**Background**

A young company lifts rooftop air units onto buildings that a mobile crane cannot reach. It needs a heavy-lift cargo drone: an uncrewed rotor aircraft that picks up a slung load, carries it a short way and sets it down. Pilot customers are waiting, so the first aircraft must not wait for long tooling work. Twelve a year will follow.

**Goals**

- Lift a payload of 2,270 kg.
- Carry units up to 6.2 m long, 4.05 m wide and 2.6 m high.
- Hover for 15 minutes with the full payload.
- Keep the load in the air if an engine stops.
- Let the load go by remote command within 1 second, with nobody on the roof.
- Run 200 flying hours between changes of the main rotor bearings.

**Constraints**

- Each load hangs from four lifting points on two two-leg wire rope slings. The top link of each sling is of 16 mm bar and 44 mm wide inside.
- The rotors may sweep no more than 8 m across, because loads are set down between other roof plant.
- The parked aircraft must stand within a square of 3.2 m and be no more than 2 m high, so that a crew can inspect it from the ground.
- Empty mass is at most 1,800 kg, for the site forklift.
- Onboard electrics run on 28 V DC, to suit common aircraft equipment.
- It works outdoors in rain and dust.
- One person must be able to cut electrical power and fuel by hand on the parked aircraft.

**Design reasoning**

**What 2,270 kg asks of an 8 m circle**

I allow 1,580 kg for the aircraft and 170 kg for fuel, so it takes off at about 4,020 kg and needs 39.4 kN of lift. Rotor area is what the site restricts. Four rotors side by side in an 8 m circle cover 34 m², against 50 m² for one full disc, and need about 21% more ideal power. A tail rotor also takes its length out of the main disc. Two rotors on one axis, turning opposite ways, use the whole circle and need no tail.

At 7.08 m diameter the disc is 39.4 m². Ideal hover power is 39,400^1.5 / √(2 × 1.225 × 39.4) = 796 kW, or about 1,000 kW with real losses. Three bought 540 kW turboshafts give 1,620 kW, and two still give 1,080 kW. Each has an overrunning clutch, so a stopped engine drops out.

**Two rotors 530 mm apart**

The 2 m height limit keeps the rotors close. On hinged blades, each degree of flapping moves a tip by 62 mm. Five degrees on each rotor, toward each other, would use 620 mm. The hubs are therefore rigid, milled from 7075. A pin in each spindle stops blade pitch at -5 and 16 degrees, where more than 100 mm remains between unbent blades.

**One gearbox that turns both ways**

Two separate gear trains would need an extra reversing gear. Instead, three radial pinions run between two facing crown gears, one on each shaft. One pinion drives the two crowns in opposite directions, and their side forces on it cancel when the torques are equal. With a 20:64 spur pair ahead of the 18:57 crown mesh, 5,000 rpm becomes 493 rpm.

Hovering takes 1,000 kW / 2 / 51.7 rad/s = 9.7 kN m per rotor. The drive is rated at 11 kN m, with a 12.5 kN m peak. At the rating, each crown mesh carries 11,000 / 0.1815 / 3 = 20 kN. Gears are case-hardened 16MnCr5 with unground teeth. At 21 m/s that is a compromise for the fast pair, in noise and life.

The upper rotor's mast is a 140 x 8 mm tube of 42CrMo4 inside the lower rotor's shaft. Peak torque gives about 73 MPa across a row of its screw holes. Half of the 24 kN m from the load's offset adds 12 kN m / 104 cm³ = 115 MPa of bending in the full tube, and more at the holes, reversed at each turn. Fatigue at the holes must be worked out before release.

**Holding a blade that pulls 250 kN**

Carbon blades would be lighter, but they need moulds and a lay-up shop before the first flight. I bond 0.4 mm aluminium skins over foam and a straight 7075 I-spar. A brass nose strip brings the balance forward. All 11 degrees of twist come from lowering the tail toward the root, so spar and nose stay straight extrusions.

The chord widens from 450 to about 1,420 mm. That is generous for lift and puts mass where it pulls hardest: an estimated 94 kg m × 51.7² = 250 kN per blade. The load path is:

- two 25 mm pins in double shear, at 127 MPa;
- the spindle's thread relief, 67 mm outside and 50 mm inside, at 160 MPa;
- a roller thrust bearing with a static rating of 550 kN;
- a steel barrel on eight M16 screws, each tightened to 130 kN.

Past its root blocks the spar has 1,269 mm², so the pull alone gives up to 197 MPa. Lift also bends spindle, barrel and screws, and those stresses have still to be added.

**Pitch control through a hollow mast**

The lower rotor has a swashplate under its hub. Links outside the mast could not pass the lower rotor without a second linked plate between the hubs. The upper rotor's swashplate therefore sits under the gearbox and works through three rods inside the mast. Their horns are only 48 mm long, against 135 mm below.

I estimate 2.4 kg m² of blade inertia about the pitch axis. It asks for 2.4 × 51.7² × sin 16° × cos 16° = 1.7 kN m. The lower actuators give 15 kN × 0.135 m = 2.0 kN m per blade, and the upper ones 40 kN × 0.048 m = 1.9 kN m. The upper ones have a finer screw. Yaw comes from different pitch on the two rotors.

**Hooks that are also feet**

A hook on the mast line would balance best, but the upper rotor's swashplate fills that space, so the hook would need a bridge below it, and the aircraft two more legs. I put two hangers at the rim. Their bells end level with the soles of four legs and serve as rear feet. The cost is a load 1.1 m behind the mast: 24 kN m, which moves the needed lift 0.62 m aft and takes steady cyclic pitch.

Each hook holds a load beam whose tail leans on a sliding latch. With the link 26 mm from the pivot and the latch's lower edge 26 mm above it, 11 kN reaches the latch. At a friction coefficient of 0.15 on both sides it takes at least 3.3 kN to lift, against 4 kN rated and 6 kN peak. Its 24 mm stroke at 55 mm/s takes 0.44 s, and the load then pulls the beam open.

**A hull built round a load ring**

Three pylons carry lift from the gear case to a welded hexagon of 100 x 100 x 15 mm aluminium box. Ribs lead from it to legs and hangers. The deck and rim are one spun 3 mm pan, closed by sheet roof panels above and a formed ASA dish below.

**Making twelve a year**

Hubs, cases and legs are milled, and shafts turned and ground, so changes need no new tooling. Spinning, skin pressing and forming the dish need simple tools. The 144 cuff halves a year are printed in PA12. Engines, actuators, fuel cells and avionics are bought.

**Wires, hoses and order of work**

Three 28 V buses, each with a starter-generator and battery, feed three flight computers and the actuator drives. Harnesses run round the deck. Nothing electric turns with the rotors, so there are no slip rings.

The hull is welded and painted first. The gearbox is built on the bench with both swashplates and goes in from above. Engines, tanks and trays follow, then hubs, roof, dish, hooks and blades. The roof comes off in three panels for service. The blade pins are a press fit, so removing a blade is a workshop job.

**Check against the brief**

- **Payload, 2,270 kg:** missed. Power suffices for a compact load, but spar and frame are not strong enough yet, as set out below.
- **Largest unit:** missed on short slings. The wake presses at about 1 kPa over some 20 m², up to 20 kN on a flat roof. Longer slings must be tried.
- **Hover, 15 minutes:** about 20 minutes, from 168 kg at an estimated 500 kg/h, and about 18 with the 8% more power that an 1,800 kg aircraft needs; to be tested. Neither counts the wake on the load, which must be added for the longer slings.
- **Engine failure:** missed. 1,080 kW against 1,000 kW is thin, and wake on the load removes it. Each crown mesh still driven also rises to 9.7 / 0.1815 / 2 = 27 kN, against 23 kN at the drive's peak. If the changes bring the aircraft to 1,800 kg, it takes off at 4,240 kg, and hover needs 1,000 × (4,240 / 4,020)^1.5 = 1,083 kW and 29 kN at each mesh. Engines and all gears must be stronger, sized for that mass, the filters' loss and the wake left on longer slings, and will weigh more; to be tested.
- **Release, 1 s:** to be tested; the latch should clear in 0.44 s. Spread slings may move the link outward and raise the latch force. The sudden loss of 24 kN m also needs a flight test. If one hook stays shut, the whole load hangs on it: hanger, frame and control must be worked out for that.
- **Bearings, 200 hours:** estimated at 275 hours with the present spar. A heavier one shortens that: 10% more pull would leave 275 / 1.1^(10/3) = 200 hours, with nothing to spare. The new spar's pull must be worked out before these bearings are kept; to be tested. The shaft bearings are not in that figure. The load's offset puts 24 / 0.201 = 119 kN on each of the two main ones, so 200 hours, or 5.9 million turns, ask for a dynamic rating of 119 × 5.9^0.3 = 203 kN. The foot bearing between the two shafts takes about 123 kN at twice the speed, which asks for 123 × 11.8^0.3 = 258 kN. Their maker must confirm both ratings.
- **Slings:** met; there is a hook for each sling, and its 34 x 92 mm throat takes the 16 mm link, which is 44 + 2 × 16 = 76 mm wide outside.
- **Rotor span, 8 m:** met, 7.08 m.
- **Parked size:** met, 2.85 x 2.37 m over the feet and up to 1.65 m high, with the blades at full pitch.
- **Empty mass, 1,800 kg:** the first budget was 1,400 kg and the pieces add up to about 1,580 kg. That leaves 220 kg for filters and for a stronger spar, frame, engines and gears; to be weighed.
- **28 V:** met; generators, drives, avionics, pumps and hook releases are all specified for 28 V DC.
- **Rain and dust:** missed. Seals, paint and drains are in place, but steel parts such as the rotor shaft, lower horns and hook latches are bare and need a coating. The intake slots in the roof have no filter. Each engine needs one, which will cost some power. An engine draws an estimated 2 m³/s, which crosses its 0.066 m² of slots at 30 m/s. That is too fast for a filter of that size, so a larger one, its place and its loss have to be worked out.
- **Hand stop:** to be tested. The button is wired to one battery, and thin wires in the ties between the batteries pass its signal on to the other two. One of its contacts opens and the other closes, and the contactors open only on both. That also shuts the fuel valves. A broken wire so can't cut the power in flight. At the closing contact, though, it goes unseen and the button then fails. The contactors therefore close for a start only after a press and release of the button has worked both contacts at each battery, so a broken wire blocks the next start. One that breaks after this test can still leave the power on when the button is pressed after landing. A resistor across the closing contact must therefore let each battery watch the wire all the time. The button sits on the rim under the rotors, so it is no running stop. For that, the command radio has the engine controllers shut off their engines' fuel, so that nobody reaches under turning blades. The flight computers let this through only on the ground, with the altimeter at its standing height and the blades at flat pitch.
- **First aircraft soon:** the large bearings are made to order and may set the date.

The spar worries me most. Without relief from the blade's pull, lift would add 6.6 kN × 1.75 m / 34.5 cm³ = 335 MPa and take it past yield. It needs thicker flanges beyond the root blocks, sized for pull, lift and cyclic bending together; their mass adds to the pull. Flap bending and fatigue must be measured before flight. The frame is estimated to yield at 1.8 g, so slings must be taken up without a snatch. Slung loads are usually reckoned at 2.5 g, so it must also become 2.5 / 1.8 = 1.4 times as strong, and heavier.

The model that follows has none of the changes to spar, frame, engines, gears, slings, filters, coatings and stop wiring yet. I won't release it before they are put right.

design.py (build123d, millimetres) builds the pieces and their assembly, and ends with product, the parts list, where each made piece names the folder of its shop programs. Its other words: bodies: what moves as one, the first standing still; joins: how the copies of a body hold; joints: a tree, each at 0 in the pose drawn; stops: copies that meet at the end of a range; loops: pins that close a linkage; couples: gears, screws, belts and cables; cables: drawn only; order: each copy with the way it comes from, and how far; show: about six seconds of the product at work; yearly: how many are made in a year; spec: the ratings, loads, sizes and flows of such a product; drives: what moves each axis; tools: tool points with their payload; balances: it walks, flies, swims or balances; tolerances: datums, sizes and fits that matter, by piece. Part 1 of 5:

FILE: design.py
"""Coaxial flying crane: a saucer on four legs and two hook hangers under two three-blade rotors, with a slung air unit as its load."""

import collections
import contextlib
import functools
import math

from build123d import *


# ---------------------------------------------------------------- sizes
# Heights on the aircraft count from the underside of its deck, azimuths from +x.
DECK_Z = 7200
LEAD = 1  # lead-in chamfer
TIGHT, GRIP = 0.02, 0.04  # on the diameter of a small journal, and of a large one or off a bearing's seat in steel
WARM_GRIP = 0.08  # off a bearing's seat in aluminium, which opens as the oil warms
PLAY = 0.05  # off the diameter of a pilot or a sliding shaft
MILLED_PLAY, WIDE_PLAY = 0.12, 0.2  # off a pilot in a large milled bore, and off a case cover's
BED = 0.08  # the film of sealant under a plastic cover
RUNNING, PRESS = 0.03, 0.03  # on a hole reamed for a stock pin to turn in, and off one that keeps a dowel
SHRINK = 0.09  # off the bore of a gear that goes on hot

# Hull
DECK_T, DECK_HOLE_R = 3, 350
BAND_ANGLE, BAND_BEND = 58, 12
RAIL_R, RAIL_Z, RAIL_D, RAIL_T, RAIL_ARC = 1145, 135, 35, 8, 120
LIGHT_T = 9
NODE_R, NODE_AF, RING_H, BEAM_W, BEAM_T, NODE_THREAD = 490, 110, 100, 100, 15, 20
BEAM_OUT, BEAM_LAND = 30, 2  # a beam's outer face from the line between its nodes, and the node's rim beside it
RIB_T, RIB_DEPTHS, RIB_HOLE, VENT_D = 30, [(575, 80), (600, 80), (780, 50), (970, 8)], (730, -30, 16), 4  # by distance from the mast
HANGER_RIB_T, HANGER_RIB_DEPTHS, HANGER_KNEE_GAP = 80, [(575, 100), (625, 90, 100), (760, 82), (860, 60), (975, 12)], 0.75
KNEE_T, KNEE_R, KNEE_TOE, KNEE_STEP, KNEE_GRIP, KNEE_GAP = 30, 830, 25, 62, 72, 0.16
BEARER_T, BEARER_OFFSET, BEARER_DEPTHS, BEARER_HOLES = 20, 100, [(0, 80), (12, 80), (52, 40), (250, 40)], (65, 225)
DISH_R, DISH_FLANGE, DISH_BLEND, DISH_CURL, DISH_BOLT_R, DISH_FLAT_R, DISH_DEPTH = 1050, 44, 25, 36, 1024, 680, 100
DISH_SHEET, DISH_T = 8, 7.7  # the sheet thins as it is formed
FACET_R, FACET_SLOPES = 620, (17, 14)  # twelve facets, by turns steep and shallow
WELL_TOP_R, WELL_R, WELL_Z, WELL_MOUTH_Z, WELL_FLARE, WELL_RIM, WELL_ROOT, WELL_PANEL_T = 286, 296, -42, -110, 25, 28, 12, 1.5
WELL_LIP_Z, WELL_LIP = -153, 60
LEAD_HOLE, CAMERA_Y, DRAIN_D, DRAIN_R = 12, -190, 6, 395
ROOF_ANGLE, ROOF_T, ROOF_R, ROOF_SEAM, ROOF_BEND = 23, 1.5, 1160, 2, 30
HUMP_FOOT_R, HUMP_R, ROOF_INNER_R, ROOF_SCREW_R = 430, 352, 295, 315
COLLAR_Z, COLLAR_T, COLLAR_R, COLLAR_HOLE_R = 527, 5, 335, 240
COLLAR_POST_R, COLLAR_POST_D, COLLAR_STUD, COLLAR_RELIEF = 285, 20, 18, 3.15
LOUVRE_ROWS, LOUVRE_W, LOUVRE_START, LOUVRE_PITCH, LOUVRES = [(475, 635), (665, 825)], 11, 4, 2.4, 18  # 0.066 m2 for each engine
AERIAL_R, AERIAL_HOLE = 760, 17

# Legs
LEG_SKEW = 5  # legs and hangers stand off their nodes of the load ring, to either side by turns
FOOT_R, SHIN_W, SHIN_END, LEG_T, LEG_ROUND = 1330, 50, -295, 44, 10
LEG_ROOT, LEG_BOLTS = (14, 104), (40, 82)  # heights on the band
LEG_KNEE = [(1355, -50), (1264, 20), (1248, 94), (1180, 112)]
BRACE_Z, LEG_WINDOW = -125, [(1146, 9, 10), (1212, 70, 10), (1230, 2, 24), (1296, -48, 10), (1296, -80, 10)]
FOOT_D, FOOT_H, FOOT_NECK_D, FOOT_NECK_H, FOOT_RIM, FOOT_STUD, FOOT_RELIEF = 200, 85, 56, 48, 20, 36, 6
SOLE_D, SOLE_T = 190, 10

# Gearbox
INPUT_AZIMUTHS, PYLON_TURN = (-5, 115, 235), 65
GEAR_Z, CASE_HALF, CASE_BORE_R, CASE_R, PAD_U, PAD_HALF, PAD_BORE_L = 230, 88, 205, 217, 245, 100, 56
CASE_BOLT_R, CASE_LOBE_R, CASE_BOLT_TURN = 226, 12, 5
ORING_R, ORING_CORD, ORING_GROOVE = 210.5, 3, (4, 2.3)
PICKUP_TURNS, PICKUP_Z = (44, 164), 54
MODULE, PINION_TEETH, CROWN_TEETH, BACKLASH = 6, 18, 57, 0.25
CROWN_FACE, CROWN_BACK, CROWN_PILOT_R, CROWN_BOLT_R, FLANGE_R, FLANGE_Z = (168, 195), 78, 105, 138, 152, 44
INPUT_MODULE, FAST_TEETH, WHEEL_TEETH, FAST_DROP = 4, 20, 64, 22
MAIN_BEARING, SHAFT_BEARING, MAIN_SEAL, MAST_SEAL = (180, 250, 25), (140, 156, 16), (180, 210, 15), (140, 156, 8)
FOOT_BEARING = (180, 250, 42)  # on the mast foot's sleeve, where the moment of the load passes from one shaft to the other
CROWN_BEARING, CROWN_BEARING_ROOM = (290, 340, 9), 2  # under the mast's crown gear: the push rods and the teeth press the mast down
SLOW_BEARING, FAST_BEARING, FAST_SEAL = (70, 110, 20), (50, 90, 20), (45, 65, 8)
CLIP_GROOVE_D, CLIP_SLOT, CLIP_D, CLIP_T = 175, 4.15, 198, 4
COVER_T, COVER_R, COVER_PILOT, COVER_FLOOR, COVER_POCKET, OIL_PORT_R = 36, 240, 6, 10, (160, 208), 184
CAP_R, CAP_H, CAP_BOLT_R = 150, 23, 135
INPUT_BACK, INPUT_ROOM, INPUT_WALL, INPUT_PILOT_D, INPUT_PILOT = 30, 62, 9, 130, 8
WHEEL_ROOM_R, FAST_ROOM_R, LID_T, LID_BOSS_H, LID_BOSS_R, LID_LOBE_R = 137, 49, 10, 31, 64, 11
INPUT_BOLTS = [(80, 0), (60, 50), (-60, 50), (-80, 0), (-60, -50), (60, -50)]
WHEEL_W, WHEEL_WEB, WHEEL_HUB_R, WHEEL_RIM_R, WHEEL_HOLE = 56, 16, 52, 108, 24
PINION_BORE, JET_R, JET_TURN, SUMP_TURN, SPILL_D, SPILL_DROP = 20, 126, 8, -70, 14, 75
WHEEL_KEY, HUB_KEY, SLIDER_KEY = (20, 12, 56, 7.5), (20, 12, 90, 7.5), (16, 10, 110, 6)  # width, height, length, depth in the shaft
BRAKE_H, BRAKE_BOLT_R, COUPLING_U, COUPLING_L, COUPLING_D, COUPLING_WEB = 37, 54, 408, 44, 70, 1.6
STUB_MODULE, STUB_TEETH, STUB_NECK = 2, 20, (34.5, 16)
PYLON_T, PYLON_FOOT_H, PYLON_BOLT_U, PYLON_BOLT_Z, PYLON_HOLE, PYLON_BEVEL, CASE_RIB_T, CASE_RIB_U = 40, 40, 260, range(-70, 71, 28), 16.5, 8.5, 25, 278
SHAFT_D, SHAFT_BORE, HUB_SEAT_D, HUB_NUT = 180, 150, 174, (170, 200, 22)
MAST_D, MAST_T, SLEEVE_D, SLEEVE_L, SLEEVE_ROWS, DOG = 140, 8, 176, 80, (24, 58), (12, 8, 25)  # of the M16 screws: point, its length, overall
MOUTH_D, MOUTH_Z, MAST_END_Z, FOOT_PLATE_T, FOOT_PLATE_BOLT_R, ROD_HOLE = 162, 160, 91, 8, 71.5, 34

# Rotors
LOWER_Z, UPPER_Z, LOWER_AZIMUTH, UPPER_AZIMUTH, PITCH = 620, 1150, 1, 61, {"lower": 1, "upper": 7}  # the pitch of the blades' tips
HUB_H, HUB_FACE, ARM_W, ARM_ROUND, ARM_FLARE = 130, 215, 170, 42, 8
LOWER_HUB_R, LOWER_HUB_FLAT_R, LOWER_HUB_RIM, LOWER_HUB_ROUNDS, RECESS_PLAY = 252, 224, 44, (16, 30), 1
HUB_BOSS_R, HUB_POCKET_R, HUB_RECESS_R, HUB_SEAT_Z, HUB_SPOKE = 118, 217, 160, 575, 87
HUB_POCKET = [(60, -50), (164, -50), (164, 70), (172, 100), (172, 200), (72, 260), (48, 90)]
HUB_ROOM, HUB_FLOOR, HEAD_R, HEAD_T, HEAD_PILOT_R, HEAD_BOLT_R, HEAD_BOLT_TURNS = (128, -71, 42), 23, 120, 20, 78, 103, (34, 52, 70)
FAIRING_T, FAIRING_BASE_R, FAIRING_TOP_R, FAIRING_H, FAIRING_FLANGE_R, FAIRING_BOLT_R = 2, 142, 88, 290, 214, (165, 200)
DOME_R, DOME_H, DOME_T, DOME_BLEND, DOME_INSET, DOME_END, DOME_BOLT_AT = 96, 16, 2, 60, 34, 152, (141, 36)
BARREL_D, BARREL_L, BARREL_FLANGE_D, BARREL_FLATS, BARREL_FLANGE_T, BARREL_BOLT_R, BARREL_BOLT_TURNS = 108, 200, 160, 122, 18, 67, (20, 45)
BARREL_PILOT_D, BARREL_END, BARREL_SINK, BARREL_LIP, BARREL_SEAT_L, BARREL_WAIST_D = 110, 8, 12, 18, 90, 82  # its bore's end and its flange lie that deep in the hub
BARREL_COLLAR, BARREL_SPOT_D = [(62, BARREL_FLANGE_T, 14), (58, 40, 30), (BARREL_D / 2, 85, 60)], 25  # radius, distance from the hub's face, round
PITCH_BEARING, THRUST_BEARING, PITCH_SEAL, SPINDLE_NUT = (70, 95, 35), (70, 105, 27), (80, 95, 10), (70, 92, 16)
OUTER_PITCH_BEARING, TAPER_LAND, FORK_FILLET = (80, 95, 35), 3, 6  # its needles run on the hardened spindle
THRUST_RING_T, THRUST_RING_LIP, NUT_HOLE, NUT_SCREW_L = 14, 3, (8, 7), 10
SPINDLE_R, SPINDLE_END_D, SPINDLE_END_L, SPINDLE_SOCKET, HORN_PIN_R, HORN_PIN_D = 122, 66, 26, (50, 70), 136, 12
FORK_D, END_PLAY, FORK_END_R, FORK_SLOT_R, FORK_W, FORK_H = 110, 0.5, 608, 438, 92, 84
BLADE_PIN_R, BLADE_PIN, STOP_PIN, STOP_PIN_R = (478, 568), (25, 90), (16, 50), 406.5
LOWER_HORN, UPPER_HORN, HORN_RING_D, HORN_FORK_H, HORN_ARM, HORN_BOSS = (122, 135), 48, 92, 32, (28, -16, 36), (72, 36)
SHELL_T, SHOULDER_SCREW_Y = 2.5, 18
SHOULDER = [(HUB_FACE, ARM_W, HUB_H, ARM_ROUND), (240, 167, 130, 43), (275, 141, 123, 52), (309, 119, 118, 58)]  # from the mast, width, height, corner
CUFF = [(310, 58.5, 58.5), (425, 67, 58.5), (523, 78, 56), (635, 95, 50)]  # from the mast, half width, half height
CUFF_SCREWS, CUFF_SINK, CUFF_BOSS_D, CUFF_WEB, CUFF_SEAM = (30, 40), 0.7, 16, 4, 0.3

# The pitch axis lies at a quarter of the tip's chord, and a solid brass nose strip brings the blade's balance just ahead of it.
ROOT_R, TAPER_R, TIP_R, ROOT_CHORD, TIP_CHORD = 640, 2900, 3540, (160, 290), (375, 1125)
TWIST, TIP_HALF, AFT_FULLNESS = 11, 18, 0.3  # the root's chord stands that much steeper than the tip's
TIP_CORNER, TIP_CLIP, TIP_BEND = 175, 42, 20
SKIN_T, BOND, STRIP_W, NOSE_H, STRIP_TONGUE, TAIL_LAND, ROOT_RIB_T, TIP_RIB_T = 0.4, 0.1, 17, 22, 12, 15, 3, 2
SPAR_WEB, SPAR_FLANGE, BLOCK, BLOCK_ROOM, BLOCK_END_R, BLOCK_MITRE = 5, 8.5, (65, 25), 0.6, 1050, 60
FORE_CORE, AFT_CORE, RIB_SPAN = (0.03, 0.98), (0.01, 0.88), (0.03, 0.97)  # the shares of the aerofoil's curves that they fill
WINDOW_PITCH, WINDOW_RIB, WINDOW_RAIL, WINDOW_CORNER, CORE_DRAFT = 150, 36, 50, 14, 1

# Pitch controls
LOWER_PLATE_Z, UPPER_PLATE_Z, ARM_R, ARM_PIN_Z, LOWER_ARM_TURN, UPPER_ARM_TURN = 452, 30, 315, 8, 54, 76
SWASH_BEARING, SWASH_R, SWASH_H, OUTER_BOLT_R, INNER_BOLT_R, RETAINER_T = (280, 350, 33), 215, 50, 186, 130, 5
BALL_D, BALL_W, BALL_NECK_D, BALL_BORE, EYE_D, EYE_W = 28.6, 27, 20, 16, 42, 15
FORK_GAP, CHEEKS_W, CHEEK_HOLE, EYE_ROOM = 27.1, 60, 16.5, 26
FEMALE_L, MALE_L, SHANK_D, ENGAGED, PUSH_ROD_D = 64, 66, 22, 28, 20
SLIDER_D, SLIDER_H, GIMBAL_R, GIMBAL_H, GIMBAL_PIN_D, LINK_RING_BORE_R = 200, 56, (104.5, 115.5), 28, 12, 120
LINK_Z, EAR_Z, LEAN_ROOM, STAR_BALL_Z, STAR_FLOOR, STAR_BOSS, STAR_RECESS = 58, (40, 74), (32, 11), 36, 10, (80, 34), (54, 26)
STAY_PAD_R, STAY_TURN, STAY_POST_R, STAY_POST_W, STAY_POST_L, STAY_HOLES = 223, 60, 245, 30, 115, (68, 99)
ACTUATOR_D, ACTUATOR_NECK, ACTUATOR_L, ACTUATOR_ROD_D, ACTUATOR_ROD_L, MOTOR_D, MOTOR_OFFSET = 60, 32, 180, 26, 200, 76, 72
ACTUATOR_PLUG = (170, 122)
ACTUATOR_KINDS = {"lower": ("Actuator", 15000, 25000, 100), "upper": ("Fine actuator", 40000, 60000, 37)}  # N rated and peak, mm/s: a finer screw for the shorter horns
JOINT_D, JOINT_SLEEVE, JOINT_SPLINE_D, JOINT_SHAFT_L, JOINT_PIN_D, JOINT_BOLT_R = 36, 72, 20, 96, 10, 11
STAY_STUD, STRUT_SWING, STRUT_TURN = 80, 20, 10
ENGINE_RPM, PAYLOAD, PLATE_TILT = 5000, 2270, [-8, 8]  # 493 rpm at the rotors, where a blade pulls 250 kN on a thrust bearing of 550 kN
PITCH_STOPS = (-5, 16)  # a pin in each spindle meets its barrel there, with 110 mm still clear between the rotors
LOWER_PLATE_TRAVEL, UPPER_PLATE_TRAVEL, STROKES = [-35, 14], [-7.5, 10], {"lower": [-72, 45], "upper": [-50, 60]}

# Hangers and hooks. The two hangers stand at the far rim, and their bells are the aircraft's rear feet.
# The load so hangs 1.1 m behind the mast: the rigid rotors carry its 24 kN m with 1.5 degrees of cyclic pitch, their lift a fifth of the radius aft.
HANGER_R, HANGER_D, HANGER_T = 1210, 45, 12
BRACKET_W, BRACKET_Z, BRACKET_END_R, BRACKET_ROWS = HANGER_RIB_T, (62, 172), 1252, (95, 140)
BRACKET_TOE_Z, BRACKET_TOE, BRACKET_THROAT_R = 20, 10, 1170  # its toe runs down the band
BELL = [(83, 0, 4), (83, 27, 10), (58, 48, 40), (31, 84, 30), (31, 112)]  # radius, height over the sole, round
BELL_SEAT_Z, BELL_PIN_Z, BELL_PIN, SLOT_H, SLOT_PLAY, SLOT_CORNER, THROAT = 80, 97, (10, 20), 68, 0.2, 5.2, (31, 34, 92, 41)
PIVOT_Z, PIVOT_PIN, BEAM_BOSS_R, BEAM_T_HOOK, BEAM_OPEN, BEAM_OVER = 19, (16, 100), 15, 14, 66, 3
JAW, BEAM_TAIL = [(28, 4, 8), (46, 12, 2), (46, 0, 4), (30, -15, 10)], (16, 40)  # about the pivot
LATCH_D, LATCH_Z, LATCH_OPEN, LATCH_DROP = 20, 45, 24, 30
RELEASE_D, RELEASE_L, RELEASE_FLANGE, RELEASE_BOLT, RELEASE_ROD, RELEASE_STUD = 64, 135, (76, 8), 30, (16, 70), 16
HOOK_LEAD_D, HOOK_LEAD_TURN, HOOK_LEAD_R, HOOK_LEAD_Z = 8, 3, 990, 78
LINK_BAR, LINK_W, LINK_L, LINK_X, LINK_FALL, MASTER_D, SLING_D = 16, 44, 80, 26, 15, 115, 13

# Engines and equipment
ENGINE_U, ENGINE_FACE = 600, 140
TURBINE_D, STARTER_AT, STARTER_D, STARTER_L, ENGINE_PLUGS = 300, (-80, 215, 118), 84, 170, [(-80, 227, 118), (85, 77, 95), (85, 77, -95)]
EXHAUST_V, EXHAUST_D, EXHAUST_T, EXHAUST_SEAT, EXHAUST_SPIGOT_D = -400, 220, 1.5, 150, 216
FIREWALL_U, FIREWALL_HALF, FIREWALL_WING, FIREWALL_ANGLE, FIREWALL_H, FIREWALL_T, FIREWALL_FOOT = 790, 290, 160, 25, 250, 0.8, 28
FIREWALL_BEND, FIREWALL_RISE, FIREWALL_FOOT_HALF = 1.6, 6, 245
TANK_SECTION, TANK_ARC, TANK_T, TANK_BOLT_R, FILLER_R, FILLER_D = [(860, 3), (1015, 3), (1088, 122), (1088, 166), (860, 262)], (-45, 63), 3, 900, 960, 70
TUNNEL_SECTION, TUNNEL_ARC = [(850, -10), (1100, -10), (1100, 144), (1030, 144), (850, 40)], (-5, 7)
TRAY_U, TRAY_SIZE, TRAY_T, MOUNT_D, MOUNT_H = 705, (220, 400), 3, 25, 20
BOXES = {"Battery": (-105, 130, 170), "Actuator drive": (2, 70, 160), "Flight computer": (69, 50, 130), "Engine controller": (126, 50, 130), "Radio": (175, 32, 100)}  # place across the tray, width, height
BOX_L, BOX_BOLT_X, BOX_PLUGS, BATTERY_ROW = 170, 65, (-60, -20, 20, 60), 24
PLUG_D, PLUG_H, PICKUP_L, UNION_H, UNION_REACH = 22, 12, 36, 44, 22
OIL_UNIT, OIL_PLUGS, ALTIMETER = (68, 170, 200), (-1, -25, -49, -73), (110, 70, 36)
BOARD_SIZE, BOARD_HOLES, BOARD_T, STANDOFF_H = (140, 100), (128, 88), 1.6, 12
BOARD_TERMINALS = {"J1": (62, -27, 0), "J2": (62, 27, 0), "J3": (-44, 42, 90), "J4": (-18, 42, 90), "J5": (62, -8, 0), "J6": (62, 7, 0)}  # place, and the side that the wire comes from
OIL_UNIT_AT, STOP_AZIMUTH, STOP_Z, LIGHT_LEAD_Z = (406, -65), 60.5, 66, 22
UNDERSLUNG_R, UNDERSLUNG_TURN, DECK_PORT_AT, DECK_PORT_D, GROMMET = 620, 35, (570, 48), 40, (3, 3)

# The load
LOAD_SIZE, LOAD_TURN, CASTING, POST_W, WALL_INSET = (6220, 4050, 2591), 36, (178, 162, 140), 160, 60
SILL_H, TOP_RAIL_H, LONG_RIBS, END_RIBS, LOAD_RIB_W = 200, 110, (-1590, -830, 80, 1050, 2030), (-1070, -405, 285, 960), 80
FAN_X, FAN_D, FAN_H, GUARD_D, GUARD_H, PLINTH = 1400, 1910, 390, 1690, 250, (2200, 2150, 240)
FLOOR_BEAMS, CABINET_AT, CABINET, CONDUIT_D, DISPLAY, DISPLAY_AT = (-1500, 0, 1500), (-2370, 1420), (620, 170, 830), 34, (196, 150), (70, 180)
LUG_AT, LUG_PIN_Z, LUG_PIN_D, END_LINK, SLING_END_L = (2650, 1520), 130, 40, (110, 230, 30), 480

# ---------------------------------------------------------------- standard sizes
THREAD_PITCH = {3: 0.5, 4: 0.7, 5: 0.8, 6: 1, 8: 1.25, 10: 1.5, 12: 1.75, 14: 2, 16: 2, 20: 2.5, 24: 3}
TAP_DRILL = {3: 2.5, 4: 3.3, 5: 4.2, 6: 5, 8: 6.8, 10: 8.5, 12: 10.2, 14: 12, 16: 14, 20: 17.5, 24: 21}
CLEAR = {3: 3.4, 4: 4.5, 5: 5.5, 6: 6.6, 8: 9, 10: 11, 12: 13.5, 14: 15.5, 16: 17.5, 20: 22}
CAP_HEAD = {3: 5.5, 4: 7, 5: 8.5, 6: 10, 8: 13, 10: 16, 12: 18, 14: 21, 16: 24, 20: 30}
SOCKET = {3: 2.5, 4: 3, 5: 4, 6: 5, 8: 6, 10: 8, 12: 10, 14: 12, 16: 14, 20: 17}
COUNTERBORE = {6: 11, 8: 15, 10: 18, 12: 20}
BUTTON_HEAD, SUNK_HEAD, CLINCH = {5: 9.5, 6: 10.5}, 2.24, (8.7, 2, 6.4, 0.9)  # a countersunk head in diameters; body and shank of an M5 clinch nut
NUT = {6: (10, 5.2, 7), 16: (24, 8, 8)}  # across flats, hexagon, overall

UP, DOWN = (Align.CENTER, Align.CENTER, Align.MIN), (Align.CENTER, Align.CENTER, Align.MAX)
FLIP = Rot(180, 0, 0)
OUTWARD = Plane.YZ.location  # a piece's z along +x, its y up
SIDEWAYS = Rot(-90, 0, 0)  # a piece's z along +y


def sin(a):
    return math.sin(math.radians(a))


def cos(a):
    return math.cos(math.radians(a))


def tan(a):
    return math.tan(math.radians(a))


def polar(r, a):
    return r * cos(a), r * sin(a)


def spin(a):
    return Rot(0, 0, a)


def around(count, start=0, place=Pos()):
    """One place, repeated evenly about z."""
    return [spin(start + 360 * k / count) * place for k in range(count)]


def circle(r, count, start=0, z=0):
    return around(count, start, Pos(r, 0, z))


def band_r(z):
    """The outside of the rim band at a height."""
    return RAIL_R + (z - RAIL_Z) / tan(BAND_ANGLE) + DECK_T / 2 / sin(BAND_ANGLE)


def on_band(z):
    """A place on the outside of the band, its z pointing out."""
    return Pos(band_r(z), 0, z) * Rot(0, 180 - BAND_ANGLE, 0)


def roof_z(r):
    """The underside of the roof, which lies on the rail."""
    return RAIL_Z + RAIL_D / 2 / cos(ROOF_ANGLE) + (RAIL_R - r) * tan(ROOF_ANGLE)


# ---------------------------------------------------------------- sizes that follow
LEG_SIDES = (-1, 1) * 3
RIB_AZIMUTHS = [60 * k + side * LEG_SKEW for k, side in enumerate(LEG_SIDES)]
HANGER_AZIMUTHS, LEG_AZIMUTHS = RIB_AZIMUTHS[1:3], RIB_AZIMUTHS[:1] + RIB_AZIMUTHS[3:]
SOLE_Z = SHIN_END - FOOT_H - SOLE_T
RIB_R = RIB_DEPTHS[0][0]
DISH_BOWL = ((DISH_R - DISH_FLANGE - DISH_FLAT_R) ** 2 + (DISH_DEPTH - DISH_T) ** 2) / (2 * (DISH_DEPTH - DISH_T))
ROOF_HALF = 60 - math.degrees(ROOF_SEAM / 2 / ROOF_R)
BEND_R = band_r(0) - (BAND_BEND + DECK_T) * tan(BAND_ANGLE / 2)
BAND_TOP = (RAIL_R - RAIL_D / 2 * cos(BAND_ANGLE), RAIL_Z - RAIL_D / 2 * sin(BAND_ANGLE))
PINION_R = MODULE * PINION_TEETH / 2
CROWN_ROOT, CROWN_TIP = PINION_R + 1.25 * MODULE, PINION_R - MODULE
FAST_AT = polar(INPUT_MODULE * (FAST_TEETH + WHEEL_TEETH) / 2, -FAST_DROP)
INPUT_L = INPUT_BACK + INPUT_ROOM
PINION_FACE, PINION_JOURNAL = (CROWN_FACE[0] - 2 - PAD_U, CROWN_FACE[1] + 2 - PAD_U), (INPUT_BACK - SLOW_BEARING[2], INPUT_L + SLOW_BEARING[2])
FAST_STEPS = (INPUT_BACK - FAST_BEARING[2], INPUT_L + FAST_BEARING[2], COUPLING_U + COUPLING_L / 2 - 1 - PAD_U)
RATIO = WHEEL_TEETH / FAST_TEETH * CROWN_TEETH / PINION_TEETH
BEARING_END = CASE_HALF + MAIN_BEARING[2]
LOWER_TOP, MAST_BOTTOM, MAST_TOP = LOWER_Z + HUB_H / 2, GEAR_Z - FLANGE_Z, UPPER_Z - HUB_H / 2 - HEAD_T
SHAFT_TOP = LOWER_TOP + HUB_NUT[2] + 1
HUB_RELIEF = (LOWER_TOP - GEAR_Z - 5, LOWER_TOP - GEAR_Z + 1)
SHAFT_SEATS = (SLEEVE_L - FLANGE_Z, SHAFT_TOP - GEAR_Z - SHAFT_BEARING[2] - MAST_SEAL[2])
SKIRT_Z = SHAFT_SEATS[0] - FOOT_BEARING[2]
SLIDER_KEY_Z, HUB_KEY_Z = LOWER_PLATE_Z - 15, (HUB_SEAT_Z + LOWER_TOP) / 2
SLIDER_KEYWAY = (SLIDER_KEY[0] + 2 * PLAY, *SLIDER_KEY[1:])
PYLON_TOP, PYLON_ROOT = GEAR_Z + CASE_HALF, CASE_BOLT_R + CASE_LOBE_R + 3
COLLAR_POST_L = COLLAR_Z - PYLON_TOP
ENGINE_Z = GEAR_Z + FAST_AT[1]
CROWN_STATIONS = (CROWN_FACE[0] - 2, sum(CROWN_FACE) / 2 - 1, CROWN_FACE[1] + 1)
STUB_START = INPUT_L + LID_BOSS_H + STUB_NECK[1]
WHEEL_BORE = SLOW_BEARING[0] + TIGHT - SHRINK
PUSH_ROD_L = UPPER_Z - UPPER_PLATE_Z - STAR_BALL_Z - 2 * (MALE_L - ENGAGED)
SPAR_W, SPAR_H = SPAR_WEB + 2 * (BLOCK[1] + BOND), BLOCK[0] + 2 * (SPAR_FLANGE + BLOCK_ROOM)
BLADE_L, BLADE_HALF, DROOP = TIP_R - ROOT_R, SPAR_H / 2 + BOND + SKIN_T, sum(ROOT_CHORD) * tan(TWIST)
STATIONS, SPAR_R = (0, TAPER_R - ROOT_R, BLADE_L), FORK_SLOT_R + 10
NOSE_SWEEP, NOSE_SLOPE = math.degrees(math.atan((TIP_CHORD[0] - ROOT_CHORD[0]) / BLADE_L)), NOSE_H / STRIP_W / 4
ARM_SWEEP = (HUB_FACE * tan(60) - ARM_W / 2) / (cos(ARM_FLARE) - tan(60) * sin(ARM_FLARE))  # the radius of the upper hub's hollow sides
ARM_SWEEP_AT = (HUB_FACE + ARM_SWEEP * sin(ARM_FLARE)) / cos(60)
FORK_R, SEAL_END_R = HUB_FACE + BARREL_L + END_PLAY, HUB_FACE + BARREL_L - BARREL_LIP
BARREL_SEATS = (PITCH_BEARING[2] - BARREL_END, SEAL_END_R - HUB_FACE - OUTER_PITCH_BEARING[2] - PITCH_SEAL[2])
NUT_FACE_R = HUB_FACE - BARREL_END - THRUST_RING_T - THRUST_BEARING[2]
SPINDLE_THREAD = (SPINDLE_R + SPINDLE_END_L, NUT_FACE_R - 1)
SPINDLE_TAPER = (HUB_FACE + BARREL_SEATS[0] + TAPER_LAND, HUB_FACE + BARREL_SEATS[1] - TAPER_LAND)
FAIRING_HOLE_R = MAST_D / 2 + 3
STUB_R, STUB_L = SPINDLE_R - HORN_BOSS[1], HORN_BOSS[1] + SPINDLE_SOCKET[1] - 2
STUB_PINS = (STUB_R + HORN_BOSS[1] / 2, HORN_PIN_R)
HANGER_L, LATCH_L = BRACKET_Z[1] - SOLE_Z - BELL_SEAT_Z, BRACKET_Z[1] - LATCH_DROP - SOLE_Z - LATCH_Z
LINK_TOP = PIVOT_Z + JAW[0][1] + LINK_W / 2 - math.sqrt(LINK_W**2 - BEAM_T_HOOK**2) / 2

# Hole patterns that two or more pieces share
LEG_HOLES = [on_band(z) for z in LEG_BOLTS]
BAND_HOLES = [(22.5, STOP_Z), (8, LIGHT_LEAD_Z)]
DISH_HOLES = circle(DISH_BOLT_R, 12, 14)
HOOK_LEADS = [spin(a + HOOK_LEAD_TURN) for a in HANGER_AZIMUTHS]
DRAIN_HOLES = [spin(a) * Pos(DRAIN_R, 0, 0) for a in (240, 300)]
CAMERA_AT, CAMERA_HOLES = Pos(0, CAMERA_Y, 0), circle(20, 3)
RAIL_HOLES = [spin(a) * Pos(RAIL_R, 0, RAIL_Z) * Rot(0, ROOF_ANGLE, 0) * Pos(0, 0, RAIL_D / 2) for a in range(-55, 60, 22)]
COLLAR_HOLES = [spin(a) * Pos(ROOF_SCREW_R, 0, COLLAR_Z + COLLAR_T) for a in (-50, 0, 50)]
AERIAL_HOLE_AT = spin(-42) * Pos(AERIAL_R, 0, roof_z(AERIAL_R)) * Rot(0, ROOF_ANGLE, 0)
ENGINE_AT = Pos(ENGINE_U, FAST_AT[0], ENGINE_Z)
RING_BEAMS = around(6, 30, Pos(NODE_R * cos(30) + BEAM_OUT - BEAM_W / 2, 0, -RING_H / 2) * spin(90))
BEARERS = [spin(side * 30 - INPUT_AZIMUTHS[0]) * Pos(NODE_R * cos(30) + BEAM_OUT, -side * BEARER_OFFSET, 0) for side in (1, -1)]
ENGINE_HOLES = [bearer * Pos(x, 0, 0) for bearer in BEARERS for x in BEARER_HOLES]
ENGINE_FEET = [(at.position.X - ENGINE_U, at.position.Y - FAST_AT[0]) for at in ENGINE_HOLES]
EXHAUST_AT = (ENGINE_U, FAST_AT[0] + EXHAUST_V)
FIREWALL_HOLES = [Pos(FIREWALL_FOOT - 10, y, 0) for y in (-220, -130, 130, 220)]
TANK_HOLES = [spin(a) * Pos(TANK_BOLT_R, 0, 0) for a in (-40, -16, 20, 56)]
TANK_PORTS = [spin(a) * Pos(TANK_SECTION[0][0] - PLUG_H, 0, z) for a, z in ((42, 30), (42, 70))]
MOUNT_HOLES = [Pos(x * (TRAY_SIZE[0] / 2 - 13), y * (TRAY_SIZE[1] / 2 - 20), 0) for x in (-1, 1) for y in (-1, 1)]
BOX_HOLES = [Pos(x, 0, 0) for x in (-BOX_BOLT_X, BOX_BOLT_X)]
BOARD_POSTS = [Pos(x * BOARD_HOLES[0] / 2, y * BOARD_HOLES[1] / 2, 0) for x in (-1, 0, 1) for y in (-1, 1)]
BOARD, ALTIMETER_PLACE = (spin(a + UNDERSLUNG_TURN) * Pos(UNDERSLUNG_R, 0, z) * spin(90) * FLIP for a, z in zip(INPUT_AZIMUTHS, (-STANDOFF_H, 0)))
DECK_PORT = Pos(*polar(*DECK_PORT_AT))
OIL_HOLES, OIL_THREAD_L = [Pos(-25, y, 0) for y in (-35, 73)], 20  # the first lies over a ring beam
ALTIMETER_HOLES = [Pos(x, 0, 0) for x in (-40, 40)]
CROWN_BOLTS, CROWN_DOWELS = circle(CROWN_BOLT_R, 9), circle(CROWN_BOLT_R, 3, 60)
COVER_BOLTS = circle(CASE_BOLT_R, 12, PYLON_TURN - UPPER_ARM_TURN)
CAP_BOLTS = circle(CAP_BOLT_R, 8, 22.5)
OIL_PORT = spin(120 - UPPER_ARM_TURN) * Pos(OIL_PORT_R, 0, COVER_FLOOR)
LID_BOLTS = [Pos(*polar(WHEEL_ROOM_R + 12, a)) for a in (35, 90, 150, 210, 275)] + [Pos(*FAST_AT) * Pos(*polar(LID_BOSS_R + 8, a)) for a in (20, -75)]
LID_DOWELS = [Pos(*polar(WHEEL_ROOM_R + 12, a)) for a in (62, 243)]
LID_PORTS = [Pos(0, 0, LID_BOSS_H), *[Pos(*polar(JET_R, a), LID_T) for a in (SUMP_TURN, JET_TURN)]]  # jet into the pinion, suction, jet at the mesh
NUT_SCREW = spin(45) * Pos(SPINDLE_NUT[0] / 2 + NUT_SCREW_L, 0, SPINDLE_NUT[2] / 2) * OUTWARD
STOP_PIN_AT = spin(180) * Pos(BARREL_D / 2, 0, STOP_PIN_R) * OUTWARD
BRAKE_BOLTS = [Pos(*FAST_AT) * at for at in circle(BRAKE_BOLT_R, 3, 90)]
SLEEVE_HOLES = [at for row, depth in enumerate(SLEEVE_ROWS) for at in around(6, 15 + 30 * row, Pos(SLEEVE_D / 2, 0, depth) * OUTWARD)]
BARREL_BOLTS = [at for a in BARREL_BOLT_TURNS for side in (-1, 1) for at in circle(BARREL_BOLT_R, 2, side * a)]
SHOULDER_SCREWS = [Pos(HUB_FACE + BARREL_FLANGE_T / 2, y, HUB_H / 2) for y in (-SHOULDER_SCREW_Y, SHOULDER_SCREW_Y)]
CUFF_SEATS = [Pos(x, y - CUFF_SINK, 0) * SIDEWAYS for x, y, _ in CUFF[1:3]]
HANGER_DOGS = [at for z in BRACKET_ROWS for at in around(2, 90, Pos(HANGER_D / 2, 0, z) * OUTWARD)]
RELEASE_BOLTS = [Pos(side * RELEASE_BOLT, side * RELEASE_BOLT, 0) for side in (-1, 1)]
HEAD_BOLTS, HEAD_DOWELS = [at for a in HEAD_BOLT_TURNS for at in circle(HEAD_BOLT_R, 3, a)], circle(HEAD_BOLT_R, 3)
FAIRING_BOLTS = [at for r in FAIRING_BOLT_R for at in circle(r, 3, HUB_SPOKE)]
DOME_BOLTS = [at for side in (-1, 1) for at in around(3, 0, Pos(DOME_BOLT_AT[0], side * DOME_BOLT_AT[1], 0))]
OUTER_BOLTS, INNER_BOLTS = circle(OUTER_BOLT_R, 6, 30), circle(INNER_BOLT_R, 12, 15)
FOOT_PLATE_BOLTS = circle(FOOT_PLATE_BOLT_R, 3, 90)
JOINT_BOLTS = circle(JOINT_BOLT_R, 2)
STAY_POST_AT = Pos(STAY_POST_R, 0, COVER_T) * spin(STAY_TURN - (UPPER_ARM_TURN - LOWER_ARM_TURN))


# ---------------------------------------------------------------- features
def corners(convex=False):
    """The inside, or the outside, corners of the current sketch."""
    found = []
    for face in faces():
        for wire in face.wires():
            for vertex in wire.vertices():
                at = Vector(vertex)
                a, b = (e % 0 if (e @ 0 - at).length < 1e-4 else -(e % 1) for e in ([e for e in wire.edges() if min((e @ t - at).length for t in (0, 1)) < 1e-4] * 2)[:2])
                if 1 < a.get_angle(b) < 175 and face.is_inside(at + (a + b).normalized() * 0.2) == convex:
                    found.append(vertex)
    return found


def outline(points, plane=Plane.XY):
    """A closed outline through points (x, y), or (x, y, r) where the corner is rounded."""
    with BuildSketch(plane) as sketch:
        Polygon(*[p[:2] for p in points], align=None)
        for x, y, r in (p for p in points if p[2:] > (0,)):
            fillet(vertices().sort_by_distance((x, y, 0))[0], r)
    return sketch.sketch


def lathe(points, lead=LEAD):
    """The half section (r, z) of a turned piece, with a lead-in on each square outside corner."""
    sense = sum(a[0] * b[1] - a[1] * b[0] for a, b in zip(points, points[1:] + points[:1]))
    section = []
    for k, point in enumerate(points):
        here = Vector(point[:2])
        back, ahead = Vector(points[k - 1][:2]) - here, Vector(points[(k + 1) % len(points)][:2]) - here
        square = abs(back.dot(ahead)) < 1e-6 and ahead.cross(back).Z * sense > 0
        size = min(lead, 0.25 * back.length, 0.25 * ahead.length)
        if square and len(point) == 2 and here.X > 0 and size >= 0.3:
            section += [tuple(here + side.normalized() * size)[:2] for side in (back, ahead)]
        else:
            section.append(point)
    return outline(section, Plane.XZ)


def sheet(points, thickness, radius):
    """The section (r, z) of sheet that lies to the left of a line of points, with that inside radius at each bend."""
    ways = [(Vector(b) - Vector(a)).normalized() for a, b in zip(points, points[1:])]
    near, far = [], []
    for point, before, after in zip(points, ways[:1] + ways, ways + ways[-1:]):
        middle = (before + after).normalized()
        other = tuple(Vector(point) + Vector(-middle.Y, middle.X) * (thickness / middle.dot(after)))[:2]
        left = before.cross(after).Z
        near.append((*point, radius + thickness * (left > 0)) if abs(left) > 1e-6 else point)
        far.append((*other, radius + thickness * (left < 0)) if abs(left) > 1e-6 else other)
    return outline(near + far[::-1], Plane.XZ)


def hole(d, depth):
    """A plain hole, down from each current place."""
    Cylinder(d / 2, depth, align=DOWN, mode=Mode.SUBTRACT)


def seat(d, depth, lead=LEAD):
    """A bore with a lead-in."""
    hole(d, depth)
    Cone(d / 2 - 1, d / 2 + lead, lead + 1, align=DOWN, mode=Mode.SUBTRACT)


def tapped(m, depth):
    """A blind thread, drilled three pitches deeper."""
    hole(m, depth)
    hole(TAP_DRILL[m], depth + 3 * THREAD_PITCH[m])


def counterbored(m, depth, sunk):
    hole(CLEAR[m], depth)
    hole(COUNTERBORE[m], sunk)


def countersunk(m, depth):
    head = SUNK_HEAD * m / 2 + BED
    hole(CLEAR[m], depth)
    Cone(m / 2, head, head - m / 2, align=DOWN, mode=Mode.SUBTRACT)
    Cylinder(head, m, align=UP, mode=Mode.SUBTRACT)


def keyseat(key, plane):
    """The pocket of a DIN 6885 A key, sunk from a plane on the shaft's crown whose x runs along the shaft."""
    with BuildSketch(plane) as sketch:
        SlotOverall(key[2], key[0])
    extrude(sketch.sketch, key[3], both=True, mode=Mode.SUBTRACT)


def keyway(key, bore, length):
    """A broached keyway on +x, up from each current place."""
    Box(bore / 2 + key[1] - key[3] + 0.3, key[0], length, align=(Align.MIN, Align.CENTER, Align.MIN), mode=Mode.SUBTRACT)


def crown_plane(r, z, turn=0):
    return Plane(origin=(*polar(r, turn), z), x_dir=(0, 0, 1), z_dir=(*polar(1, turn), 0))


def fork_slot(length, height):
    """The slot of a fork for a rod end: about each current place, open toward +x, its pin along y."""
    with BuildSketch(Plane.XY.offset(-height / 2)) as sketch:
        with Locations((length / 2 - EYE_ROOM, 0)):
            RectangleRounded(length, FORK_GAP, 6)
    add(Solid.extrude(sketch.sketch.face(), (0, 0, height)), mode=Mode.SUBTRACT)


def fork_pin(frames, blind=False):
    """The holes of a rod end's M16 screw, whose head lies toward each frame's +z."""
    with Locations(*[at * Pos(0, 0, CHEEKS_W / 2) for at in frames]):
        hole(CHEEK_HOLE, CHEEKS_W / 2)
    with Locations(*frames):
        tapped(16, CHEEKS_W / 2 + 3) if blind else hole(16, CHEEKS_W / 2 + 1)


def involute(x):
    return math.tan(x) - x


def tooth_gap(module, teeth):
    """What a 20 degree hob takes out between two teeth, centred on +x."""
    pitch, alpha, nose = module * teeth / 2, math.radians(20), 0.2 * module
    base, sunk = pitch * math.cos(alpha), 1.25 * module - nose
    aside = math.pi * module / 4 + BACKLASH / 2 - sunk * math.tan(alpha) - nose / math.cos(alpha)
    root = []
    for slant in (math.radians(a) for a in (0, 25, 45, 58, 66, 70)):
        along = sunk * math.tan(slant)
        x, y = pitch - sunk - nose * math.cos(slant), along + nose * math.sin(slant)
        root.append(polar(math.hypot(x, y), math.degrees(math.atan2(y, x) + (aside - along) / pitch)))
    start = math.hypot(*root[-1])
    radii = [start + (pitch + 1.1 * module - start) * k / 5 for k in range(1, 6)]
    flank = root + [polar(r, math.degrees((math.pi * module / 4 + BACKLASH / 2) / pitch - involute(alpha) + involute(math.acos(base / r)))) for r in radii]
    with BuildSketch() as gap:
        with BuildLine():
            side = Spline(*flank)
            other = mirror(side, Plane.XZ)
            Line(side @ 0, other @ 0)
            ThreePointArc(side @ 1, (radii[-1], 0), other @ 1)
        make_face()
    return gap.face()


def hob(module, teeth, start, end, turn):
    with Locations(*around(teeth, turn, Pos(0, 0, start))):
        add(Solid.extrude(tooth_gap(module, teeth), (0, 0, end - start)), mode=Mode.SUBTRACT)


# ---------------------------------------------------------------- hull
def deck_holes():
    """Diameter and places of each kind of hole in the deck."""
    bays = [spin(a) for a in INPUT_AZIMUTHS]
    trays = [bay * spin(PYLON_TURN) * Pos(TRAY_U, 0, 0) for bay in bays]
    return [
        (CLEAR[NODE_THREAD], [bay * spin(PYLON_TURN) * Pos(NODE_R, 0, 0) for bay in bays]),
        (CLEAR[10], [bay * at for bay in bays for at in ENGINE_HOLES]),
        (CLEAR[6], [bay * at for bay in bays for at in TANK_HOLES] + [bay * Pos(*OIL_UNIT_AT) * at for bay in bays for at in OIL_HOLES]),
        (CLEAR[6], [tray * at for tray in trays for at in MOUNT_HOLES] + [Pos((ALTIMETER_PLACE * at).position) for at in ALTIMETER_HOLES]),
        (CLINCH[2], DISH_HOLES + [bay * Pos(FIREWALL_U, 0, 0) * at for bay in bays for at in FIREWALL_HOLES]),
        (3, [Pos((BOARD * at).position + (0, 0, STANDOFF_H)) for at in BOARD_POSTS]),
        (DECK_PORT_D, [bay * DECK_PORT for bay in bays[:2]]),
        (HOOK_LEAD_D, [at * Pos(HOOK_LEAD_R, 0, 0) for at in HOOK_LEADS]),
    ]


def pan_section():
    band_end = (BAND_TOP[0] + DECK_T / 2 * sin(BAND_ANGLE), BAND_TOP[1] - DECK_T / 2 * cos(BAND_ANGLE))
    return sheet([(DECK_HOLE_R, 0), (band_r(0), 0), band_end], DECK_T, BAND_BEND)


def make_hull_pan():
    """Deck and rim band in one spun piece."""
    with BuildPart() as pan:
        revolve(pan_section(), Axis.Z)
        for d, places in deck_holes():
            with Locations(*places):
                Cylinder(d / 2, DECK_T, align=UP, mode=Mode.SUBTRACT)
        with Locations(*[spin(a) * at for a in LEG_AZIMUTHS for at in LEG_HOLES]):
            Cylinder(CLEAR[12] / 2, 4 * DECK_T, mode=Mode.SUBTRACT)
        for d, z in BAND_HOLES:  # stop button and the light strip's lead
            with Locations(spin(STOP_AZIMUTH) * on_band(z)):
                Cylinder(d / 2, 4 * DECK_T, mode=Mode.SUBTRACT)
        with Locations(*[at * on_band(HOOK_LEAD_Z) for at in HOOK_LEADS]):
            Cylinder(HOOK_LEAD_D / 2, 4 * DECK_T, mode=Mode.SUBTRACT)
    return pan.part


def make_rail():
    """A third of the rim's hoop; the ends are butted and welded."""
    with BuildPart() as rail:
        with BuildSketch(Plane.XZ.rotated((0, 0, -RAIL_ARC / 2))):
            with Locations((RAIL_R, RAIL_Z)):
                Circle(RAIL_D / 2)
                Circle(RAIL_D / 2 - RAIL_T, mode=Mode.SUBTRACT)
        revolve(axis=Axis.Z, revolution_arc=RAIL_ARC)
        with Locations(*RAIL_HOLES):
            Cylinder(5 / 2, 4 * RAIL_T, mode=Mode.SUBTRACT)
    return rail.part


def make_ring_node():
    """A corner of the load ring, with a skew face for its rib. A pylon is bolted to every other one."""
    land = [(spin(LEG_SKEW) * Pos(RIB_R, side * (HANGER_RIB_T / 2 + 6))).position for side in (-1, 1)]
    outer, inner = BEAM_OUT + BEAM_LAND, BEAM_W - BEAM_OUT + BEAM_LAND
    butts = [(spin(a) * Pos(NODE_AF / 2, y)).position for a, y in ((120, -outer), (120, inner), (240, -inner), (240, outer))]
    with BuildPart() as node:
        extrude(outline([(at.X - NODE_R, at.Y) for at in land] + [(at.X, at.Y) for at in butts]), RING_H, dir=(0, 0, -1))
        hole(NODE_THREAD, RING_H)
    return node.part


def make_ring_beam():
    """An oil unit is screwed down through every other one."""
    screw = (RING_BEAMS[-1].inverse() * spin(INPUT_AZIMUTHS[0]) * Pos(*OIL_UNIT_AT) * OIL_HOLES[0]).position
    with BuildPart() as beam:
        with BuildSketch(Plane.YZ):
            Rectangle(BEAM_W, RING_H)
            Rectangle(BEAM_W - 2 * BEAM_T, RING_H - 2 * BEAM_T, mode=Mode.SUBTRACT)
        extrude(amount=(NODE_R - NODE_AF) / 2, both=True)
        with Locations(Pos(0, 0, -RING_H / 2) * FLIP):
            hole(VENT_D, BEAM_T)
        with Locations(screw):
            hole(CLEAR[6], RING_H)
    return beam.part


def under_deck(depths):
    return outline([(depths[0][0], 0), *[(x, -depth, *corner) for x, depth, *corner in depths], (depths[-1][0], 0)])


def floor_rib(depths, thickness):
    """Under the deck, from a node to a knee."""
    x, y, d = RIB_HOLE
    with BuildPart() as rib:
        extrude(under_deck(depths), thickness / 2, both=True)
        with Locations((x, y, thickness / 2)):
            hole(d, thickness)
    return rib.part


def make_floor_rib():
    return floor_rib(RIB_DEPTHS, RIB_T)


def make_hanger_rib():
    return floor_rib(HANGER_RIB_DEPTHS, HANGER_RIB_T)


def make_engine_bearer():
    with BuildPart() as bearer:
        extrude(under_deck(BEARER_DEPTHS), BEARER_T / 2, both=True)
        with Locations(*[Pos(x, 0) * SIDEWAYS for x in BEARER_HOLES]):
            hole(CLEAR[10], RING_H)
    return bearer.part


def knee_outline(gap):
    """Over a rib, against band and rail; drawn where it stands, like the leg."""
    def inside(z, depth=0):
        return band_r(z) - (DECK_T + gap + depth) / sin(BAND_ANGLE), z

    heel = [(BEND_R - 4, DECK_T), inside(DECK_T + BAND_BEND)]
    with BuildSketch() as sketch:
        add(outline([(KNEE_R, DECK_T), *heel, inside(RAIL_Z), inside(RAIL_Z, KNEE_GRIP), (*inside(KNEE_STEP, KNEE_GRIP), 10), (KNEE_R, KNEE_TOE)]))
        with Locations((RAIL_R, RAIL_Z)):
            Circle(RAIL_D / 2 + gap, mode=Mode.SUBTRACT)
    return sketch.sketch

def make_leg_knee():
    """The leg is bolted to it through the band."""
    with BuildPart() as knee:
        extrude(knee_outline(KNEE_GAP), KNEE_T / 2, both=True)
        with Locations(*[Rot(-90, 0, 0) * at for at in LEG_HOLES]):
            hole(CLEAR[12], DECK_T + KNEE_GRIP + 1)
    return knee.part


def make_hanger_knee():
    with BuildPart() as knee:
        extrude(knee_outline(HANGER_KNEE_GAP), HANGER_RIB_T / 2, both=True)
    return knee.part


def leg_outline():
    inner, outer = FOOT_R - SHIN_W / 2, FOOT_R + SHIN_W / 2
    root = [(band_r(z), z) for z in LEG_ROOT]
    return [root[0], (inner, BRACE_Z, 20), (inner, SHIN_END), (outer, SHIN_END), *[(*p, 24) for p in LEG_KNEE], root[1]]


def make_leg():
    """Drawn where it stands: x is the distance from the mast, y the height."""
    with BuildPart() as leg:
        extrude(outline(leg_outline()), LEG_T / 2, both=True)
        extrude(outline(LEG_WINDOW), LEG_T, both=True, mode=Mode.SUBTRACT)
        seats = [Vector(FOOT_R, SHIN_END), Vector(band_r(sum(LEG_ROOT) / 2), sum(LEG_ROOT) / 2)]
        rims = [edge for face in faces().filter_by(Plane.XY) for edge in face.edges()]
        fillet([edge for edge in rims if all((edge.center() - at).length > LEG_T / 2 + 1 for at in seats)], LEG_ROUND)
        with Locations(*[Rot(-90, 0, 0) * at * FLIP for at in LEG_HOLES]):
            tapped(12, 30)
        with Locations(Pos(FOOT_R, SHIN_END) * Rot(90, 0, 0)):
            tapped(24, FOOT_STUD + 5)
    return leg.part


def foot_section():
    rim, neck = FOOT_D / 2, FOOT_NECK_D / 2
    stud = [(0, FOOT_STUD), (12, FOOT_STUD), (12, FOOT_RELIEF), (9.8, FOOT_RELIEF), (9.8, 0)]  # M24
    return lathe([*stud, (neck, 0), (neck, -FOOT_NECK_H, 8), (rim, FOOT_RIM - FOOT_H, 10), (rim, -FOOT_H), (0, -FOOT_H)])


def make_foot():
    with BuildPart() as foot:
        revolve(foot_section(), Axis.Z)
    return foot.part


def make_sole():
    with BuildPart() as sole:
        Cylinder(SOLE_D / 2, SOLE_T, align=DOWN)
    return sole.part


def well_section(inset):
    """The well, the flare round its mouth and the lip beyond, that far into the sheet."""
    lip_r = WELL_R + (WELL_MOUTH_Z - WELL_LIP_Z) / tan(WELL_FLARE)
    line = [Vector(p) for p in ((0, WELL_Z), (WELL_TOP_R, WELL_Z), (WELL_R, WELL_MOUTH_Z), (lip_r, WELL_LIP_Z), (FACET_R, WELL_LIP_Z))]
    ways = [(b - a).normalized() for a, b in zip(line, line[1:])]
    points = []
    for at, before, after, radius in zip(line, ways[:1] + ways, ways + ways[-1:], (0, WELL_ROOT + inset, WELL_RIM - inset, WELL_LIP - inset, 0)):
        middle = (before + after).normalized()
        points.append((*tuple(at + Vector(-middle.Y, middle.X) * (inset / middle.dot(after)))[:2], radius))
    return outline(points + [(FACET_R, WELL_LIP_Z - DISH_DEPTH), (0, WELL_LIP_Z - DISH_DEPTH)], Plane.XZ)


def facets(inset):
    """The twelve-sided boss on the dish's flat."""
    with BuildPart() as boss:
        with Locations((0, 0, inset - DISH_DEPTH)):
            Cylinder(DISH_FLAT_R, DISH_DEPTH, align=DOWN)
        for k in range(12):
            facet = spin(30 * k) * Pos(FACET_R, 0, -DISH_DEPTH) * Rot(0, -FACET_SLOPES[k % 2], 0)
            split(bisect_by=Plane(facet).offset(inset))
    return boss.part


def dish_body(inset, top):
    """All that lies above the dish's outside, or above a face that much further in, up to a height."""
    radius, flat, flange, curl = DISH_BOWL - inset, inset - DISH_DEPTH, inset - DISH_T, DISH_CURL - inset
    brim = DISH_R - math.sqrt(DISH_CURL**2 - (DISH_CURL - DISH_T) ** 2)
    edge = DISH_FLAT_R + math.sqrt(radius**2 - (radius + flat - flange) ** 2)
    end, boss = (brim + math.sqrt(curl**2 - (curl + flange - top) ** 2), top), facets(inset)
    with BuildPart() as body:
        with BuildSketch(Plane.XZ.rotated((0, 0, 90))):
            with BuildLine():
                RadiusArc((DISH_FLAT_R, flat), (edge, flange), -radius)
                Line((edge, flange), (brim, flange))
                RadiusArc((brim, flange), end, -curl)
                Polyline(end, (0, top), (0, flat), (DISH_FLAT_R, flat))
            make_face()
            fillet(vertices().sort_by_distance((edge, flange, 0))[0], DISH_BLEND + inset)
        revolve(axis=Axis.Z)
        add(boss)
        revolve(well_section(inset).rotate(Axis.Z, -60), Axis.Z, mode=Mode.SUBTRACT)
    return body.part


def make_dish():
    """Drawn hollow side down, as it lies on its tool."""
    outside, inside = FLIP * dish_body(0, 0), FLIP * dish_body(DISH_T, 10)
    with BuildPart() as dish:
        add(outside)
        add(inside, mode=Mode.SUBTRACT)
        for d, places in ((CLEAR[5], DISH_HOLES), (DRAIN_D, DRAIN_HOLES), (LEAD_HOLE, [CAMERA_AT]), (CLEAR[4], [CAMERA_AT * at for at in CAMERA_HOLES])):
            with Locations(*[FLIP * at for at in places]):
                hole(d, 2 * DISH_DEPTH)
    return dish.part


def make_well_panel():
    with BuildPart() as panel:
        Cylinder(WELL_TOP_R - WELL_ROOT, WELL_PANEL_T, align=UP)
        for d, places in ((LEAD_HOLE, [Pos()]), (CLEAR[4], CAMERA_HOLES)):
            with Locations(*[CAMERA_AT * at for at in places]):
                Cylinder(d / 2, WELL_PANEL_T, align=UP, mode=Mode.SUBTRACT)
    return panel.part


def roof_line(inner, outer):
    top = COLLAR_Z + COLLAR_T
    return [(inner, top), (HUMP_R, top), (HUMP_FOOT_R, roof_z(HUMP_FOOT_R)), (outer, roof_z(outer))]


def roof_openings():
    """Diameter and place of the exhaust and filler holes, and the ends of the intake's slots."""
    slots = [[polar(r, LOUVRE_START + k * LOUVRE_PITCH) for r in row] for row in LOUVRE_ROWS for k in range(LOUVRES)]
    return [(EXHAUST_D + 20, EXHAUST_AT), (FILLER_D + 8, (FILLER_R, 0))], slots


def make_roof_panel():
    rounds, slots = roof_openings()
    with BuildPart() as panel:
        revolve(sheet(roof_line(ROOF_INNER_R, ROOF_R + 5), ROOF_T, ROOF_BEND).rotate(Axis.Z, -ROOF_HALF), Axis.Z, 2 * ROOF_HALF)
        Cylinder(ROOF_R, LOWER_Z, align=UP, mode=Mode.INTERSECT, rotation=(0, 0, 180))
        with BuildSketch():
            for d, at in rounds:
                with Locations(at):
                    Circle(d / 2)
            for inner, outer in slots:
                SlotCenterPoint((Vector(inner) + Vector(outer)) / 2, outer, LOUVRE_W)
        extrude(amount=LOWER_Z, mode=Mode.SUBTRACT)
        for d, places in ((CLEAR[5], [at * Pos(0, 0, 1) for at in RAIL_HOLES] + COLLAR_HOLES), (AERIAL_HOLE, [AERIAL_HOLE_AT])):
            with Locations(*places):
                Cylinder(d / 2, 6 * ROOF_T, mode=Mode.SUBTRACT)
    return panel.part


def make_mast_collar():
    with BuildPart() as collar:
        Cylinder(COLLAR_R, COLLAR_T, align=UP)
        with Locations((0, 0, COLLAR_T)):
            hole(2 * COLLAR_HOLE_R, COLLAR_T)
        with Locations(*circle(COLLAR_POST_R, 3, PYLON_TURN, COLLAR_T)):
            hole(CLEAR[8], COLLAR_T)
        with Locations(*[bay * Pos(0, 0, -COLLAR_Z) * at for bay in around(3) for at in COLLAR_HOLES]):
            hole(5, COLLAR_T)
    return collar.part


def collar_post_section():
    r, stud = COLLAR_POST_D / 2, [(0, -COLLAR_STUD), (5, -COLLAR_STUD), (5, -COLLAR_RELIEF), (3.8, -COLLAR_RELIEF), (3.8, 0)]  # M10
    return lathe([*stud, (r, 0), (r, COLLAR_POST_L), (0, COLLAR_POST_L)])


def make_collar_post():
    with BuildPart() as post:
        revolve(collar_post_section(), Axis.Z)
        with Locations((0, 0, COLLAR_POST_L)):
            tapped(8, 18)
    return post.part


def make_firewall():
    """Stands outside its engine, on a foot that points away from it."""
    wing = [(-FIREWALL_WING * sin(FIREWALL_ANGLE), FIREWALL_HALF + FIREWALL_WING * cos(FIREWALL_ANGLE)), (0, FIREWALL_HALF)]
    with BuildPart() as wall:
        plan = sheet(wing + [(x, -y) for x, y in wing[::-1]], FIREWALL_T, FIREWALL_BEND).rotate(Axis.X, -90)
        extrude(Pos(0, 0, FIREWALL_RISE) * plan, FIREWALL_H - FIREWALL_RISE, dir=(0, 0, 1))
        extrude(sheet([(0, FIREWALL_RISE), (0, 0), (FIREWALL_FOOT, 0)], FIREWALL_T, FIREWALL_BEND), FIREWALL_FOOT_HALF, both=True)
        with Locations(*FIREWALL_HOLES):
            Cylinder(CLEAR[5] / 2, FIREWALL_T, align=UP, mode=Mode.SUBTRACT)
    return wall.part
